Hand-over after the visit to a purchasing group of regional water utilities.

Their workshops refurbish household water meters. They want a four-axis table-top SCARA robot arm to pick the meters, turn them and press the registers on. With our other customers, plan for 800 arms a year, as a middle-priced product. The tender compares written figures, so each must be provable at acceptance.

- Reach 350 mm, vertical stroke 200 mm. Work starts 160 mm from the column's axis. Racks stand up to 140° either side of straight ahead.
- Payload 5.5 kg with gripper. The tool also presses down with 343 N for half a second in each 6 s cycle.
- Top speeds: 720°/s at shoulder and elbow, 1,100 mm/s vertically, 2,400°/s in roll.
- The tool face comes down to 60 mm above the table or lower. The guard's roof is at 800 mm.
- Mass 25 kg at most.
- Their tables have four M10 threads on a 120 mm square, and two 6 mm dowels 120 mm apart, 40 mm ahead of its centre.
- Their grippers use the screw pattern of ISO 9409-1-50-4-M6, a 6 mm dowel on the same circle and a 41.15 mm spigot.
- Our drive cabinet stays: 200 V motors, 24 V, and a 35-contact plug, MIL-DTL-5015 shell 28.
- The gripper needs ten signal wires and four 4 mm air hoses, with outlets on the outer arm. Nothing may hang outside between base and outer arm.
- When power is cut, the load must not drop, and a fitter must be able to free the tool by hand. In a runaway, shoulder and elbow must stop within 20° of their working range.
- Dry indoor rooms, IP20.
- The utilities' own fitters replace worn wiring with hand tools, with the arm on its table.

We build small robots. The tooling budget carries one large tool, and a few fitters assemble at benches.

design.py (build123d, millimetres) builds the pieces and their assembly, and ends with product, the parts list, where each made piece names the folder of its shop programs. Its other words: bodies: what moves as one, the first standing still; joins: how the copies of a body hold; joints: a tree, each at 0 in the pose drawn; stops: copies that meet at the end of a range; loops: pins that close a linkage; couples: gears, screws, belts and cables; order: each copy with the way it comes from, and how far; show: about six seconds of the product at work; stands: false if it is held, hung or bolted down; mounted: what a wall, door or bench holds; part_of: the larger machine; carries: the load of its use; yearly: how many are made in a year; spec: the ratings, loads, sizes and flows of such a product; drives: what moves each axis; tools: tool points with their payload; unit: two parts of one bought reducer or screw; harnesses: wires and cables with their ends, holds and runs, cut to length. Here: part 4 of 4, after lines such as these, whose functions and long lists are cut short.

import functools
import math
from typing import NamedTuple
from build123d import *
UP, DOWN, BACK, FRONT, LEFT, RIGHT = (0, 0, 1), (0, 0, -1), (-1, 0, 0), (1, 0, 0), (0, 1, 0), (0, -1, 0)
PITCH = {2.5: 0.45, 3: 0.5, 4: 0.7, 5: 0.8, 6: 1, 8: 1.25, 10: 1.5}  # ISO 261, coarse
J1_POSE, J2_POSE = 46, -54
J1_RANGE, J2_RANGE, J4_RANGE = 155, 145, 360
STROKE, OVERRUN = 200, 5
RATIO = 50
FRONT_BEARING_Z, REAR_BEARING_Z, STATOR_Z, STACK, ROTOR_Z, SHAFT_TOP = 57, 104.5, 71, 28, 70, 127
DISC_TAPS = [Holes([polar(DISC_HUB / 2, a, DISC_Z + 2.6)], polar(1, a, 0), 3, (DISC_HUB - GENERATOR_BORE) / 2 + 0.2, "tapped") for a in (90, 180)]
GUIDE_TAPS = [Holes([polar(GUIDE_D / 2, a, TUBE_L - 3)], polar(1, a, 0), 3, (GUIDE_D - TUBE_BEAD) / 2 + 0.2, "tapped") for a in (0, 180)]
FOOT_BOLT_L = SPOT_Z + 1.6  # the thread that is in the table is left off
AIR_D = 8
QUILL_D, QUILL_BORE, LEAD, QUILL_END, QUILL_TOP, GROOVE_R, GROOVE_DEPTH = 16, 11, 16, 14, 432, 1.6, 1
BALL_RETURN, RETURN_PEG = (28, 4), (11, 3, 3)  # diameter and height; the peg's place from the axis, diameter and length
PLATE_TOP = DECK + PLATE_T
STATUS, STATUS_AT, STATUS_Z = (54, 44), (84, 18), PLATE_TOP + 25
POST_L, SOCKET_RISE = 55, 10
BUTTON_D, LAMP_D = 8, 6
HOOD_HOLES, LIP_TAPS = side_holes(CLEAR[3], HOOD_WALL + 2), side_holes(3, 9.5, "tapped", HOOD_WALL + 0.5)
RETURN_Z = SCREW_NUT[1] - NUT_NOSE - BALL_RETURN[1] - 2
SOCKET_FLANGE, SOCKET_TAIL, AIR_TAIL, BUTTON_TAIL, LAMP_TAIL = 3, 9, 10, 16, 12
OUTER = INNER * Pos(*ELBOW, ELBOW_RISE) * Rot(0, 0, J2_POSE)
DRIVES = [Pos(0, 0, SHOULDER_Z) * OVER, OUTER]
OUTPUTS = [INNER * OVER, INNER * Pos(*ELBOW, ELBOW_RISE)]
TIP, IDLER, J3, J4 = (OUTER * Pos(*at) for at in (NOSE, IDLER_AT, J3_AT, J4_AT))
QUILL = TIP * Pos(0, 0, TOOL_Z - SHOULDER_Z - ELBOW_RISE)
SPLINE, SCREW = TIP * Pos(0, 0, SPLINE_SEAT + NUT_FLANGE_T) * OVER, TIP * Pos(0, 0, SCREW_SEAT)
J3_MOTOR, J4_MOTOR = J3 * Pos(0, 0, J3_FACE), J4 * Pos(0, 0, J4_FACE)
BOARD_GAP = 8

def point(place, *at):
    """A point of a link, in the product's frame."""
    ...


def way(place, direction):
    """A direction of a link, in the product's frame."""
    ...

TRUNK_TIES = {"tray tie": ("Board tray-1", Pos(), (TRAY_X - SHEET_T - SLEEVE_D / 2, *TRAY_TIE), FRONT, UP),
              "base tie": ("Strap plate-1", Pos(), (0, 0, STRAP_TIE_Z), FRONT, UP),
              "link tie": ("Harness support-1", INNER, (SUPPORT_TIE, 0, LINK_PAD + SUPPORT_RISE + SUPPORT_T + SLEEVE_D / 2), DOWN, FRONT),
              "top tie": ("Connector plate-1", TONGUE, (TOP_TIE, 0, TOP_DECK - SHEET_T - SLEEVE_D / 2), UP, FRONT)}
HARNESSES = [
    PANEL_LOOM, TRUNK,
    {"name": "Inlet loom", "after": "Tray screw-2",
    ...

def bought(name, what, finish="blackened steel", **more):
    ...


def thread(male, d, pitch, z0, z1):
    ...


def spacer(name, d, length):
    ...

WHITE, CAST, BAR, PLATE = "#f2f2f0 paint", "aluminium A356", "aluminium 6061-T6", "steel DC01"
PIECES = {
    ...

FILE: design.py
    **bought("Roll belt", "toothed belt 411-3GT-15", "black rubber", material="rubber CR", grams=16),
    **bought("Amplifier socket", "circular panel socket MS3102A28-15P, 35 contacts, 500 V 13 A", "#6f7378 paint", material="aluminium", grams=75),
    **bought("User inlet", "circular panel socket MS3102A18-1P, 10 contacts", "black paint", material="aluminium", grams=32),
    **bought("User socket", "bayonet panel socket MS3112E18-11S, 11 contacts", "black paint", material="aluminium", grams=24),
    **bought("Socket cap", "dust cap for shell 18", "#1d2b48 rubber", material="rubber NBR", grams=4),
    **bought("Air fitting", "push-in bulkhead union for 4 mm hose, M8 x 0.75", "#55585c paint", material="brass", grams=6, threads=[thread(True, AIR_D, 0.75, 0, -AIR_TAIL)]),
    **bought("Fitting nut", "panel nut M8 x 0.75", "nickel", material="brass", threads=[thread(False, AIR_D, 0.75, 2, 0)]),
    **bought("Brake button", "push button 8 mm, normally open, 24 V 1 A", "#8c8f92 plastic", material="PA6", grams=4, threads=[thread(True, BUTTON_D, 0.75, 0, -BUTTON_TAIL)]),
    **bought("Button nut", "panel nut M8 x 0.75", "nickel", material="brass", threads=[thread(False, BUTTON_D, 0.75, 2, 0)]),
    **bought("Status lamp", "panel LED 6 mm, amber, 2 V 10 mA", "#c9c3b4 plastic", material="PC", grams=2, threads=[thread(True, LAMP_D, 0.5, 0, -LAMP_TAIL)]),
    **bought("Lamp nut", "panel nut M6 x 0.5", "nickel", material="brass", threads=[thread(False, LAMP_D, 0.5, 2, 0)]),
    **spacer("Interface spacer", 3, BOARD_GAP), **spacer("Status spacer", 3, STATUS_Z - PLATE_TOP), **spacer("Socket spacer", 3, SOCKET_RISE), **spacer("Plate spacer", 4, POST_L),
    **bought("Foot washer", "washer ISO 7092 M10", "zinc steel", material="steel"), **bought("Slot washer", "ISO7089 M4", "zinc steel"), **bought("Idler washer", "ISO7089 M6", "zinc steel"),
    **bought("Foot bolt", "socket head cap screw M10, drawn down to the table's face", "steel", material="steel", grams=28, hosted=True, threads=[thread(True, 10, PITCH[10], 0, -FOOT_BOLT_L)]),
    **bought("J1 flange screw", "ISO4762 M5x50"), **bought("J2 flange screw", "ISO4762 M5x35"),
    **bought("Cover screw", "ISO7380 M4x8"), **bought("Panel screw", "ISO7380 M4x10"), **bought("Tray screw", "ISO7380 M4x8"), **bought("Plate screw", "ISO7380 M4x8"),
    **bought("Socket screw", "ISO7380 M3x6"), **bought("Board screw", "ISO7380 M3x6", "zinc steel"), **bought("Generator screw", "ISO7380 M2.5x6"),
    **bought("Earth screw", "ISO4762 M4x16", "zinc steel"), **bought("Earth nut", "ISO4032 M4", "zinc steel"), **bought("Clinch nut", "CLINCH M4", "zinc steel"),
    **bought("Base earth screw", "ISO4762 M4x8", "zinc steel"), **bought("Earth washer", "serrated lock washer DIN 6798 A 4.3", "zinc steel", material="spring steel"),
    **bought("Tube cap screw", "ISO4026 M3x6"), **bought("Stop bar screw", "ISO4762 M3x10"),
    **bought("Trunk sleeve", "rubber cable sleeve 13 x 16 x 18, slit along its length", "black rubber", material="rubber NBR"),
    **bought("Cable tie", "cable tie 3.6 x 100, heat-stabilised", "black plastic", material="PA6", flexible=True),
    **bought("Link earth screw", "ISO4762 M4x8", "zinc steel"), **bought("Strap screw", "ISO4762 M4x8"), **bought("Small clinch nut", "CLINCH M3", "zinc steel"),
    **bought("Cap screw", "ISO4762 M2.5x12"), **bought("Encoder screw", "ISO4762 M3x8"), **bought("Ring screw", "ISO4762 M4x12"), **bought("Disc set screw", "ISO4026 M3x4"),
    **bought("Output dowel", "ISO2338 5x12", "steel"), **bought("Output screw", "ISO4762 M6x16"), **bought("J2 stop screw", "ISO4762 M8x20", "steel"), **bought("Support screw", "ISO4762 M4x12"),
    **bought("Support sleeve", "spacer sleeve 4.3 x 8 x 3", "nickel", material="brass"), **bought("Nut housing dowel", "ISO2338 4x16", "steel"),
    **bought("Nut flange screw", "ISO4762 M4x12"), **bought("Nut housing screw", "ISO4762 M4x20"), **bought("Pulley screw", "ISO4762 M3x16"),
    **bought("J3 motor screw", "ISO4762 M5x16"), **bought("J3 plate screw", "ISO4762 M4x20"), **bought("Deck screw", "ISO4762 M4x16"), **bought("J4 plate screw", "ISO4762 M4x12"),
    **bought("J4 motor screw", "ISO4762 M4x10"), **bought("Hub screw", "ISO4762 M3x10"), **bought("Idler housing screw", "ISO4762 M3x10"), **bought("Idler end screw", "ISO7380 M6x12"),
    **bought("Hood side screw", "ISO7380 M3x8", WHITE), **bought("Hood top screw", "ISO4762 M3x8", "zinc steel"),
    **bought("Clamp screw", "ISO4762 M4x16"), **bought("Locating ball", "BALL 3", "steel"), **bought("Ball set screw", "ISO4026 M4x10"),
}


def some(piece, first, last):
    return [f"{piece}-{n}" for n in range(first, last + 1)]


def nth(n, *pieces):
    return [f"{piece}-{n}" for piece in pieces]


def share(piece, count, n):
    """The copies of a piece that belong to the n-th of several like units."""
    return some(piece, count * (n - 1) + 1, count * n)


# What moves as one. The belts run, but each is listed with the link that carries its pulleys

def drive_case(n):
    return [*nth(n, "Motor housing", "Stator", "Front potting", "Rear potting", "Shaft seal", "Wave spring", "Motor cap", "Encoder", "Circular spline", "Bearing ring", "Housing O-ring"),
            *share("Motor bearing outer", 2, n), *share("Cap screw", 6, n), *share("Encoder screw", 2, n), *share("Ring screw", 4, n)]


def drive_rotor(n):
    return [*nth(n, "Rotor shaft", "Rotor", "Snap ring", "Tube seal", "Encoder disc", "Generator key", "Wave generator", "Generator washer"),
            *share("Motor bearing inner", 2, n), *share("Generator screw", 4, n), *share("Disc set screw", 2, n)]


def drive_output(n):
    return [*nth(n, "Output ring", "Flexspline", "Wire tube", "Tube cap", "Link bush", "Tube O-ring", "Output dowel"), *share("Output screw", 8, n), *share("Tube cap screw", 2, n)]


BODIES = {
    "base": ["Base-1"],
    "J1 rotor": drive_rotor(1),
    "inner link": [*nth(1, "Inner link", "Harness support", "Link earth screw"), *drive_output(1), *drive_output(2), *some("J2 stop screw", 1, 2), *some("Support screw", 1, 2),
                   *some("Support sleeve", 1, 2), *some("Round cover", 2, 3), *some("Cover screw", 4, 9), *nth(3, "Trunk sleeve", "Cable tie"), "Earth washer-1"],
    "J2 rotor": drive_rotor(2),
    "outer link": [*nth(1, "Outer frame", "Spline nut ring", "Screw nut ring", "Nut housing", "J3 plate", "J3 motor", "J3 brake", "J3 encoder", "Stroke belt", "J4 carrier", "J4 plate",
                        "J4 motor", "J4 brake", "J4 encoder", "First belt", "Roll belt", "Idler housing", "Status board", "Connector plate", "Brake button", "Button nut", "Status lamp", "Lamp nut",
                        "Hood", "Quill ring", "User socket", "J2 stop bar", "Stop bar screw"), *nth(4, "Trunk sleeve", "Cable tie"), "Earth washer-2",
                   *some("Small clinch nut", 5, 10), *some("J2 stop pad", 1, 2), *some("Nut housing dowel", 1, 2), *some("J3 plate screw", 1, 4),
                   *drive_case(2), *nth(2, "Link earth screw", "Socket cap"), *some("J2 flange screw", 1, 8), *some("Nut flange screw", 1, 12), *some("Nut housing screw", 1, 4),
                   *some("J3 motor screw", 1, 4), *some("Slot washer", 1, 10), *some("Deck screw", 1, 4), *some("J4 plate screw", 1, 2), *some("J4 motor screw", 1, 2),
                   *some("Idler housing screw", 1, 3), *some("Idler bearing outer", 1, 2), *some("Status spacer", 1, 4), *some("Board screw", 5, 8), *some("Plate spacer", 1, 3),
                   *some("Plate screw", 1, 3), *some("Socket spacer", 1, 4), *some("Socket screw", 9, 12), *some("Air fitting", 5, 8), *some("Fitting nut", 5, 8),
                   *some("Hood side screw", 1, 4), *some("Hood top screw", 1, 2)],
    "spline nut": [*nth(1, "Spline nut", "Roll pulley"), *some("Pulley screw", 1, 6)],
    "quill": [*nth(1, "Quill", "Quill circlip", "Tool flange", "Locating ball", "Ball set screw"), *some("Collar", 1, 2), *some("Bumper", 1, 2), *some("Clamp screw", 1, 4)],
    "screw nut": [*nth(1, "Screw nut", "Screw pulley"), *some("Pulley screw", 7, 12)],
    "ball return": ["Ball return-1"],
    "J3 rotor": nth(1, "J3 rotor", "J3 pulley", "J3 key", "Hub screw"),
    "idler": [*nth(1, "Idler shaft", "Idler pinion", "Idler pulley", "Idler spacer", "Idler washer", "Idler end screw"), *some("Idler key", 1, 2), *some("Idler bearing inner", 1, 2)],
    "J4 rotor": [*nth(1, "J4 rotor", "J4 pulley"), "Hub screw-2"],
}


def joined(copies, to, how):
    return [[copy, to, how] for copy in copies]


def drive_joins(n):
    front, rear = 2 * n - 1, 2 * n
    return [[*nth(n, "Stator", "Motor housing"), "glue"], [*nth(n, "Rotor", "Rotor shaft"), "glue"], *joined(nth(n, "Front potting", "Rear potting"), f"Stator-{n}", "glue"),
            [f"Link bush-{n}", "Inner link-1", "glue"], [*nth(n, "Snap ring", "Rotor shaft"), "snap"],
            [*nth(n, "Shaft seal", "Motor housing"), "press"], [*nth(n, "Tube seal", "Rotor shaft"), "press"], [*nth(n, "Output dowel", "Output ring"), "press"],
            [f"Motor bearing inner-{front}", f"Rotor shaft-{n}", "press"], [f"Motor bearing inner-{rear}", f"Rotor shaft-{n}", "press"],
            [f"Motor bearing outer-{front}", f"Motor housing-{n}", "glue"], [*nth(n, "Wave generator", "Rotor shaft"), "glue"]]


# Glue is retaining compound on metal seats, epoxy on the link bushes, solvent on the quill ring and contact adhesive on bumpers and pads.
# The screws of the reducers, nuts, pulleys, shafts and stops are class 12.9, and set with threadlocker. J1's flange screws take 7.5 N m, on a degreased stop ring.
JOINS = [
    *drive_joins(1), *drive_joins(2),
    [*nth(1, "J3 pulley", "J3 rotor"), "clamp"], [*nth(1, "J4 pulley", "J4 rotor"), "clamp"], *joined(some("Nut housing dowel", 1, 2), "Outer frame-1", "press"),
    *joined(some("J1 stop pad", 1, 2), "Stop block-1", "glue"), *joined(some("J2 stop pad", 1, 2), "J2 stop bar-1", "glue"),
    *[[f"Cable tie-{n}", other, "tie"] for n, (sheet, *_) in enumerate(TRUNK_TIES.values(), 1) for other in (sheet, f"Trunk sleeve-{n}")],
    *joined(some("Idler bearing outer", 1, 2), "Idler housing-1", "press"),
    *joined(some("Clinch nut", 1, 2) + some("Small clinch nut", 1, 4), "Board tray-1", "press"), *joined(some("Clinch nut", 3, 4), "Strap plate-1", "press"),
    *joined(some("Small clinch nut", 5, 10), "Connector plate-1", "press"),
    ["Socket cap-1", "User inlet-1", "press"], ["Socket cap-2", "User socket-1", "press"], ["Quill ring-1", "Hood-1", "glue"],
    *joined([*some("Collar", 1, 2), "Tool flange-1"], "Quill-1", "clamp"), ["Quill circlip-1", "Quill-1", "snap"], *[[*nth(n, "Bumper", "Collar"), "glue"] for n in (1, 2)],
]


# Order of assembly

def put(copies, direction=None, travel=30):
    step = {"put": [copies] if isinstance(copies, str) else copies}
    return {**step, "from": list(direction), "travel": travel} if direction else step


def group(name, *steps):
    return {"group": name, "steps": list(steps)}


def looped(belt):
    return {"put": [belt], "in_place": "threaded"}


def tied(first, last):
    """The slit sleeves are opened over the trunk as it is laid, and tied down."""
    return [{"put": some("Trunk sleeve", first, last), "in_place": "opened"}, {"put": some("Cable tie", first, last), "in_place": "tied"}]


def drive_steps(n):
    rear, front = way(DRIVES[n - 1], UP), way(DRIVES[n - 1], DOWN)
    races = ("Motor bearing inner", "Motor bearing outer")
    return [
        group(f"J{n} shaft", put(f"Rotor shaft-{n}"), put(f"Rotor-{n}", rear, 70), put(nth(2 * n - 1, *races), front, 45), put(f"Snap ring-{n}", front),
              put(nth(2 * n, *races), rear)),
        # The dowel is pressed in while the cup is open: a piloted anvil backs the flexspline's boss, so neither rollers nor diaphragm take the force.
        group(f"J{n} reducer", put(nth(n, "Output ring", "Flexspline", "Bearing ring", "Circular spline")), put(f"Output dowel-{n}", front)),
        group(f"J{n} drive", put(f"Motor housing-{n}"), put(f"Stator-{n}", rear, 60), {"put": nth(n, "Front potting", "Rear potting"), "in_place": "poured"}, put(f"@J{n} shaft", rear, 100),
              put(f"Wave spring-{n}", rear), put(f"Motor cap-{n}", rear), put(share("Cap screw", 6, n), rear), put(f"Encoder disc-{n}", rear),
              *[put(screw, way(DRIVES[n - 1], tap.out)) for screw, tap in zip(share("Disc set screw", 2, n), DISC_TAPS)], put(f"Encoder-{n}", rear), put(share("Encoder screw", 2, n), rear),
              put(f"Shaft seal-{n}", front), put(f"Generator key-{n}", way(DRIVES[n - 1], FRONT), 6), put(f"Wave generator-{n}", front),
              put(f"Generator washer-{n}", front), put(share("Generator screw", 4, n), front), put(f"Housing O-ring-{n}", front),
              put(f"@J{n} reducer", front, 40), put(share("Ring screw", 4, n), rear, 80),
              put(f"Tube O-ring-{n}", front), put(f"Wire tube-{n}", front, 140), put(f"Tube seal-{n}", rear), put(f"Tube cap-{n}", rear),
              *[put(screw, way(OUTPUTS[n - 1], tap.out)) for screw, tap in zip(share("Tube cap screw", 2, n), GUIDE_TAPS)]),
    ]


ACROSS, AHEAD = way(OUTER, RIGHT), way(OUTER, FRONT)
ORDER = [
    *drive_steps(1), *drive_steps(2),
    group("idler", put("Idler shaft-1"), put(some("Idler key", 1, 2), AHEAD), put("Idler pinion-1", UP, 60), put("Idler pulley-1", UP, 50)),
    group("J4 motor", put(nth(1, "J4 motor", "J4 rotor", "J4 brake", "J4 encoder")), put("J4 pulley-1", DOWN), put("Hub screw-2", ACROSS), put("J4 plate-1", DOWN, 40),
          put(some("J4 motor screw", 1, 2), UP, 110)),
    group("J4 drive", put("J4 carrier-1"), put("Idler housing-1", UP), put(some("Idler housing screw", 1, 3), UP),
          put(nth(1, "Idler bearing inner", "Idler bearing outer"), DOWN), put("@idler", DOWN, 40), put("Idler spacer-1", UP), put(nth(2, "Idler bearing inner", "Idler bearing outer"), UP),
          put("Idler washer-1", UP), put("Idler end screw-1", UP), put("@J4 motor", UP, 50), looped("First belt-1"), put(some("Slot washer", 9, 10), UP), put(some("J4 plate screw", 1, 2), UP),
          put(some("Status spacer", 1, 4), UP), put("Earth washer-2", UP), put("Link earth screw-2", UP), looped("Roll belt-1")),
    group("J3 drive", put(nth(1, "J3 motor", "J3 rotor", "J3 brake", "J3 encoder")), put("J3 key-1", AHEAD), put("J3 pulley-1", DOWN), put("Hub screw-1", ACROSS), put("J3 plate-1", DOWN, 40),
          put(some("J3 motor screw", 1, 4), UP, 110), looped("Stroke belt-1")),
    group("ball screw", put(nth(1, "Quill", "Screw nut", "Ball return", "Screw nut ring")), put("Nut housing-1", UP, 280), put(some("Nut flange screw", 7, 12), DOWN),
          put("Screw pulley-1", DOWN, 170), put(some("Pulley screw", 7, 12), DOWN)),
    group("connector plate", put("Connector plate-1"), put(some("Small clinch nut", 5, 10), DOWN),
          put(some("Socket spacer", 1, 4), UP), put("User socket-1", UP), put(some("Socket screw", 9, 12), UP), put("Socket cap-2", UP),
          *[step for n in range(5, 9) for step in (put(f"Air fitting-{n}", UP), put(f"Fitting nut-{n}", DOWN))],
          put(nth(1, "Brake button", "Status lamp"), UP), put(nth(1, "Button nut", "Lamp nut"), DOWN)),
    group("outer link", put("Outer frame-1"), put("J2 stop bar-1", DOWN), put("Stop bar screw-1", DOWN), put(some("J2 stop pad", 1, 2), DOWN), put(some("Nut housing dowel", 1, 2), UP, 60),
          put("@J2 drive", UP, 110), put(some("J2 flange screw", 1, 8), UP, 100),
          put(nth(1, "Spline nut", "Spline nut ring"), UP, 140), put(some("Nut flange screw", 1, 6), UP, 110), put("Roll pulley-1", UP, 90), put(some("Pulley screw", 1, 6), UP, 90),
          put("@J4 drive", UP, 130), put(some("Slot washer", 1, 4), UP, 60), put(some("Deck screw", 1, 4), UP, 70),
          {"put": ["Status board-1"], "path": [[0, 0, 16], way(OUTER, (0, 7, 0)), [0, 0, 60]]}, put(some("Board screw", 5, 8), UP, 70),
          put("@J3 drive", UP, 110), put("@ball screw", UP, 200), put(some("Nut housing screw", 1, 4), UP, 60), put(some("Slot washer", 5, 8), UP, 60), put(some("J3 plate screw", 1, 4), UP, 70),
          put(some("Plate spacer", 1, 3), UP)),
    group("strap plate", put("Strap plate-1"), put(some("Clinch nut", 3, 4), UP, 70)),
    group("board tray", put("Board tray-1"), put(some("Clinch nut", 1, 2), FRONT, 10), put(some("Small clinch nut", 1, 4), LEFT),
          put(some("Interface spacer", 1, 4), RIGHT), put("Interface board-1", RIGHT), put(some("Board screw", 1, 4), RIGHT), *tied(1, 1)),
    group("rear panel", put("Rear panel-1"), put(nth(1, "Amplifier socket", "User inlet"), BACK), put(some("Socket screw", 1, 8), BACK), put("Socket cap-1", BACK),
          put(some("Air fitting", 1, 4), BACK), put(some("Fitting nut", 1, 4), FRONT), put(some("Earth screw", 1, 2), BACK),
          *[step for n in range(1, 5) for step in (put(f"Earth washer-{n + 3}", FRONT), put(f"Earth nut-{n}", FRONT))],
          put("@board tray", FRONT), put(some("Tray screw", 1, 2), BACK)),
    group("hood", put("Hood-1"), put("Quill ring-1", UP)),

    put("Base-1"), {"put": ["@strap plate"], "path": [[0, 0, 20], [-180, 0, 0]]}, put(some("Strap screw", 1, 2), DOWN), put(some("Foot washer", 1, 4), UP), put(some("Foot bolt", 1, 4), UP, 40),
    put("Neck-1", UP), put("@J1 drive", UP, 130), put("Stop block-1", UP), put(some("J1 flange screw", 1, 8), UP, 80), put(some("J1 stop pad", 1, 2), UP),
    put("Inner link-1", UP), put(some("Output screw", 1, 8), UP, 50), put(some("J2 stop screw", 1, 2), UP), put("Link bush-1", UP, 50), put("Link bush-2", DOWN, 50),
    put(some("Support sleeve", 1, 2) + ["Earth washer-1"], UP, 40), put("Harness support-1", UP), put(some("Support screw", 1, 2) + ["Link earth screw-1"], UP, 50),
    put("@outer link", UP), put(some("Output screw", 9, 16), DOWN, 50),
    put("@connector plate", UP, 50), put(some("Plate screw", 1, 3), UP), put("Earth washer-3", BACK), put("Base earth screw-1", BACK),
    *tied(2, 4),
    put("@rear panel", BACK, 140), put(some("Panel screw", 1, 6), BACK), put("Round cover-1", DOWN), put(some("Cover screw", 1, 3), DOWN),
    put("Round cover-2", UP, 8), put(some("Cover screw", 4, 6), UP), put("Round cover-3", DOWN, 8), put(some("Cover screw", 7, 9), DOWN),
    put("@hood", UP, 260), *[put(f"Hood side screw-{n}", way(OUTER, holes.out)) for n, holes in enumerate(HOOD_HOLES, 1)], put(some("Hood top screw", 1, 2), UP),
    put("Bumper-2", UP, 40), put("Collar-2", UP), put("Quill circlip-1", UP), put("Bumper-1", DOWN, 70), put("Collar-1", DOWN, 60), put(some("Clamp screw", 1, 2), ACROSS),
    put("Tool flange-1", DOWN, 50), put("Locating ball-1", way(OUTER, BACK)), put("Ball set screw-1", way(OUTER, BACK)), put(some("Clamp screw", 3, 4), ACROSS),
]


def hinge(name, on, moves, place, z, **more):
    return {"name": name, "type": "hinge", "on": on, "moves": moves, "at": point(place, 0, 0, z), "axis": list(UP), **more}


CYCLE = [(0, 0, -STROKE, 0, 0.8), (0, 0, 0, 0, 0.7), (-110, -10, 0, 180, 1.3), (-110, -10, -180, 180, 0.7), (-110, -10, 0, 180, 0.6), (10, 130, 0, -180, 1.4), (0, 0, 0, 0, 1)]

product = {
    "name": "SCARA robot, 350 mm reach",
    "yearly": 800,
    "pieces": PIECES,
    "bodies": BODIES,
    "joins": JOINS,
    "joints": [
        hinge("J1", "base", "inner link", DRIVES[0], 14, range=[-J1_RANGE - J1_POSE, J1_RANGE - J1_POSE]),
        hinge("J2", "inner link", "outer link", DRIVES[1], 14, range=[-J2_RANGE - J2_POSE, J2_RANGE - J2_POSE]),
        hinge("J4", "outer link", "spline nut", SPLINE, 10, range=[-J4_RANGE, J4_RANGE]),
        # From bumper to bumper; the controller keeps the overrun free at each end.
        {"name": "J3", "type": "slide", "on": "spline nut", "moves": "quill", "at": point(SPLINE, 0, 0, 10), "axis": list(UP), "range": [-STROKE - OVERRUN, OVERRUN]},
        hinge("J1 rotor", "base", "J1 rotor", DRIVES[0], STATOR_Z),
        hinge("J2 rotor", "outer link", "J2 rotor", DRIVES[1], STATOR_Z),
        # The stroke is the difference of the two nuts' turns. Each nut runs in its own bearing on the outer link; the ball return follows the
        # quill's thread, and its peg closes the loop. So the screw nut, its belt and the J3 motor turn with both J3 and J4.
        hinge("screw nut", "outer link", "screw nut", SCREW, 10),
        {"name": "ball thread", "type": "screw", "on": "quill", "moves": "ball return", "at": point(SCREW, 0, 0, RETURN_Z), "axis": list(UP), "pitch": LEAD,
         "range": [-OVERRUN * 360 / LEAD, (STROKE + OVERRUN) * 360 / LEAD]},
        hinge("J3 rotor", "outer link", "J3 rotor", J3_MOTOR, 20),
        hinge("idler", "outer link", "idler", IDLER, PLATE_TOP),
        hinge("J4 rotor", "outer link", "J4 rotor", J4_MOTOR, 20),
    ],
    "loops": [{"between": ["screw nut", "ball return"], "at": point(SCREW, RETURN_PEG[0], 0, RETURN_Z), "axis": list(UP)}],

    # The padded stops of J1 (stop block and lug) and J2 (stop screws and bar) lie STOP_MARGIN beyond the ranges; J4 has none.
    "stops": [{"joint": "J3", "at": OVERRUN, "between": ["Bumper-1", "Spline nut-1"]}, {"joint": "J3", "at": -STROKE - OVERRUN, "between": ["Bumper-2", "Screw nut-1"]}],
    "couples": [
        {"follows": "J1 rotor", "drive": "J1", "ratio": -RATIO, "between": nth(1, "Wave generator", "Flexspline"), "unit": True},
        {"follows": "J2 rotor", "drive": "J2", "ratio": RATIO, "between": nth(2, "Wave generator", "Flexspline"), "unit": True},
        {"follows": "ball thread", "drive": "J3", "ratio": -360 / LEAD, "between": nth(1, "Ball return", "Quill"), "unit": True},
        {"follows": "J3 rotor", "drive": "screw nut", "between": nth(1, "J3 pulley", "Screw pulley"), "belt": "Stroke belt-1"},
        {"follows": "idler", "drive": "J4", "between": nth(1, "Idler pinion", "Roll pulley"), "belt": "Roll belt-1"},
        {"follows": "J4 rotor", "drive": "idler", "between": nth(1, "J4 pulley", "Idler pulley"), "belt": "First belt-1"},
    ],
    # J1, J2: 0.9 and 2.8 N m x 50 x 0.8. J3: 0.64 and 1.9 N m x 1.2 x 2 pi / 16 mm x 0.9. J4: 0.32 and 0.95 N m x 9.6 x 0.92.
    # Both nuts are braked, or the load would screw the quill down: it puts 0.16 N m on each, and the brakes hold 1.5 and 3 N m there.
    "drives": [
        {"joint": "J1", "by": nth(1, "Stator", "Rotor"), "rated": 36, "peak": 110, "speed": 720},
        {"joint": "J2", "by": nth(2, "Stator", "Rotor"), "rated": 36, "peak": 110, "speed": 720},
        {"joint": "J3", "by": nth(1, "J3 motor", "J3 rotor"), "rated": 270, "peak": 800, "speed": 1100, "brake": True, "with": "J4"},
        {"joint": "J4", "by": nth(1, "J4 motor", "J4 rotor"), "rated": 2.8, "peak": 8.4, "speed": 2400, "brake": True},
    ],
    "tools": [{"on": "Tool flange-1", "at": point(QUILL, 0, 0, 0), "payload_kg": 5.5}],
    "harnesses": HARNESSES,
    "order": ORDER,
    "show": [{"move": dict(zip(("J1", "J2", "J3", "J4"), pose)), "seconds": seconds} for *pose, seconds in CYCLE],
    "stands": False,
    "mounted": ["Base-1"],
    "part_of": "assembly cell",
    "carries": [{"on": ["Tool flange-1"], "newtons": 54}],
    "spec": {
        "grams": 20000,
        "volts": 200, "ip": 20,
        "mates": [["Tool flange-1", "PCD 50"]],
        "loads": [{"on": "Tool flange-1", "newtons": 343, "way": list(UP), "at": point(QUILL, 0, 0, 0)},
                  {"joint": "J1", "newton_metres": 110}, {"joint": "J2", "newton_metres": 110}, {"joint": "J4", "newton_metres": 8.4}],
    },
}
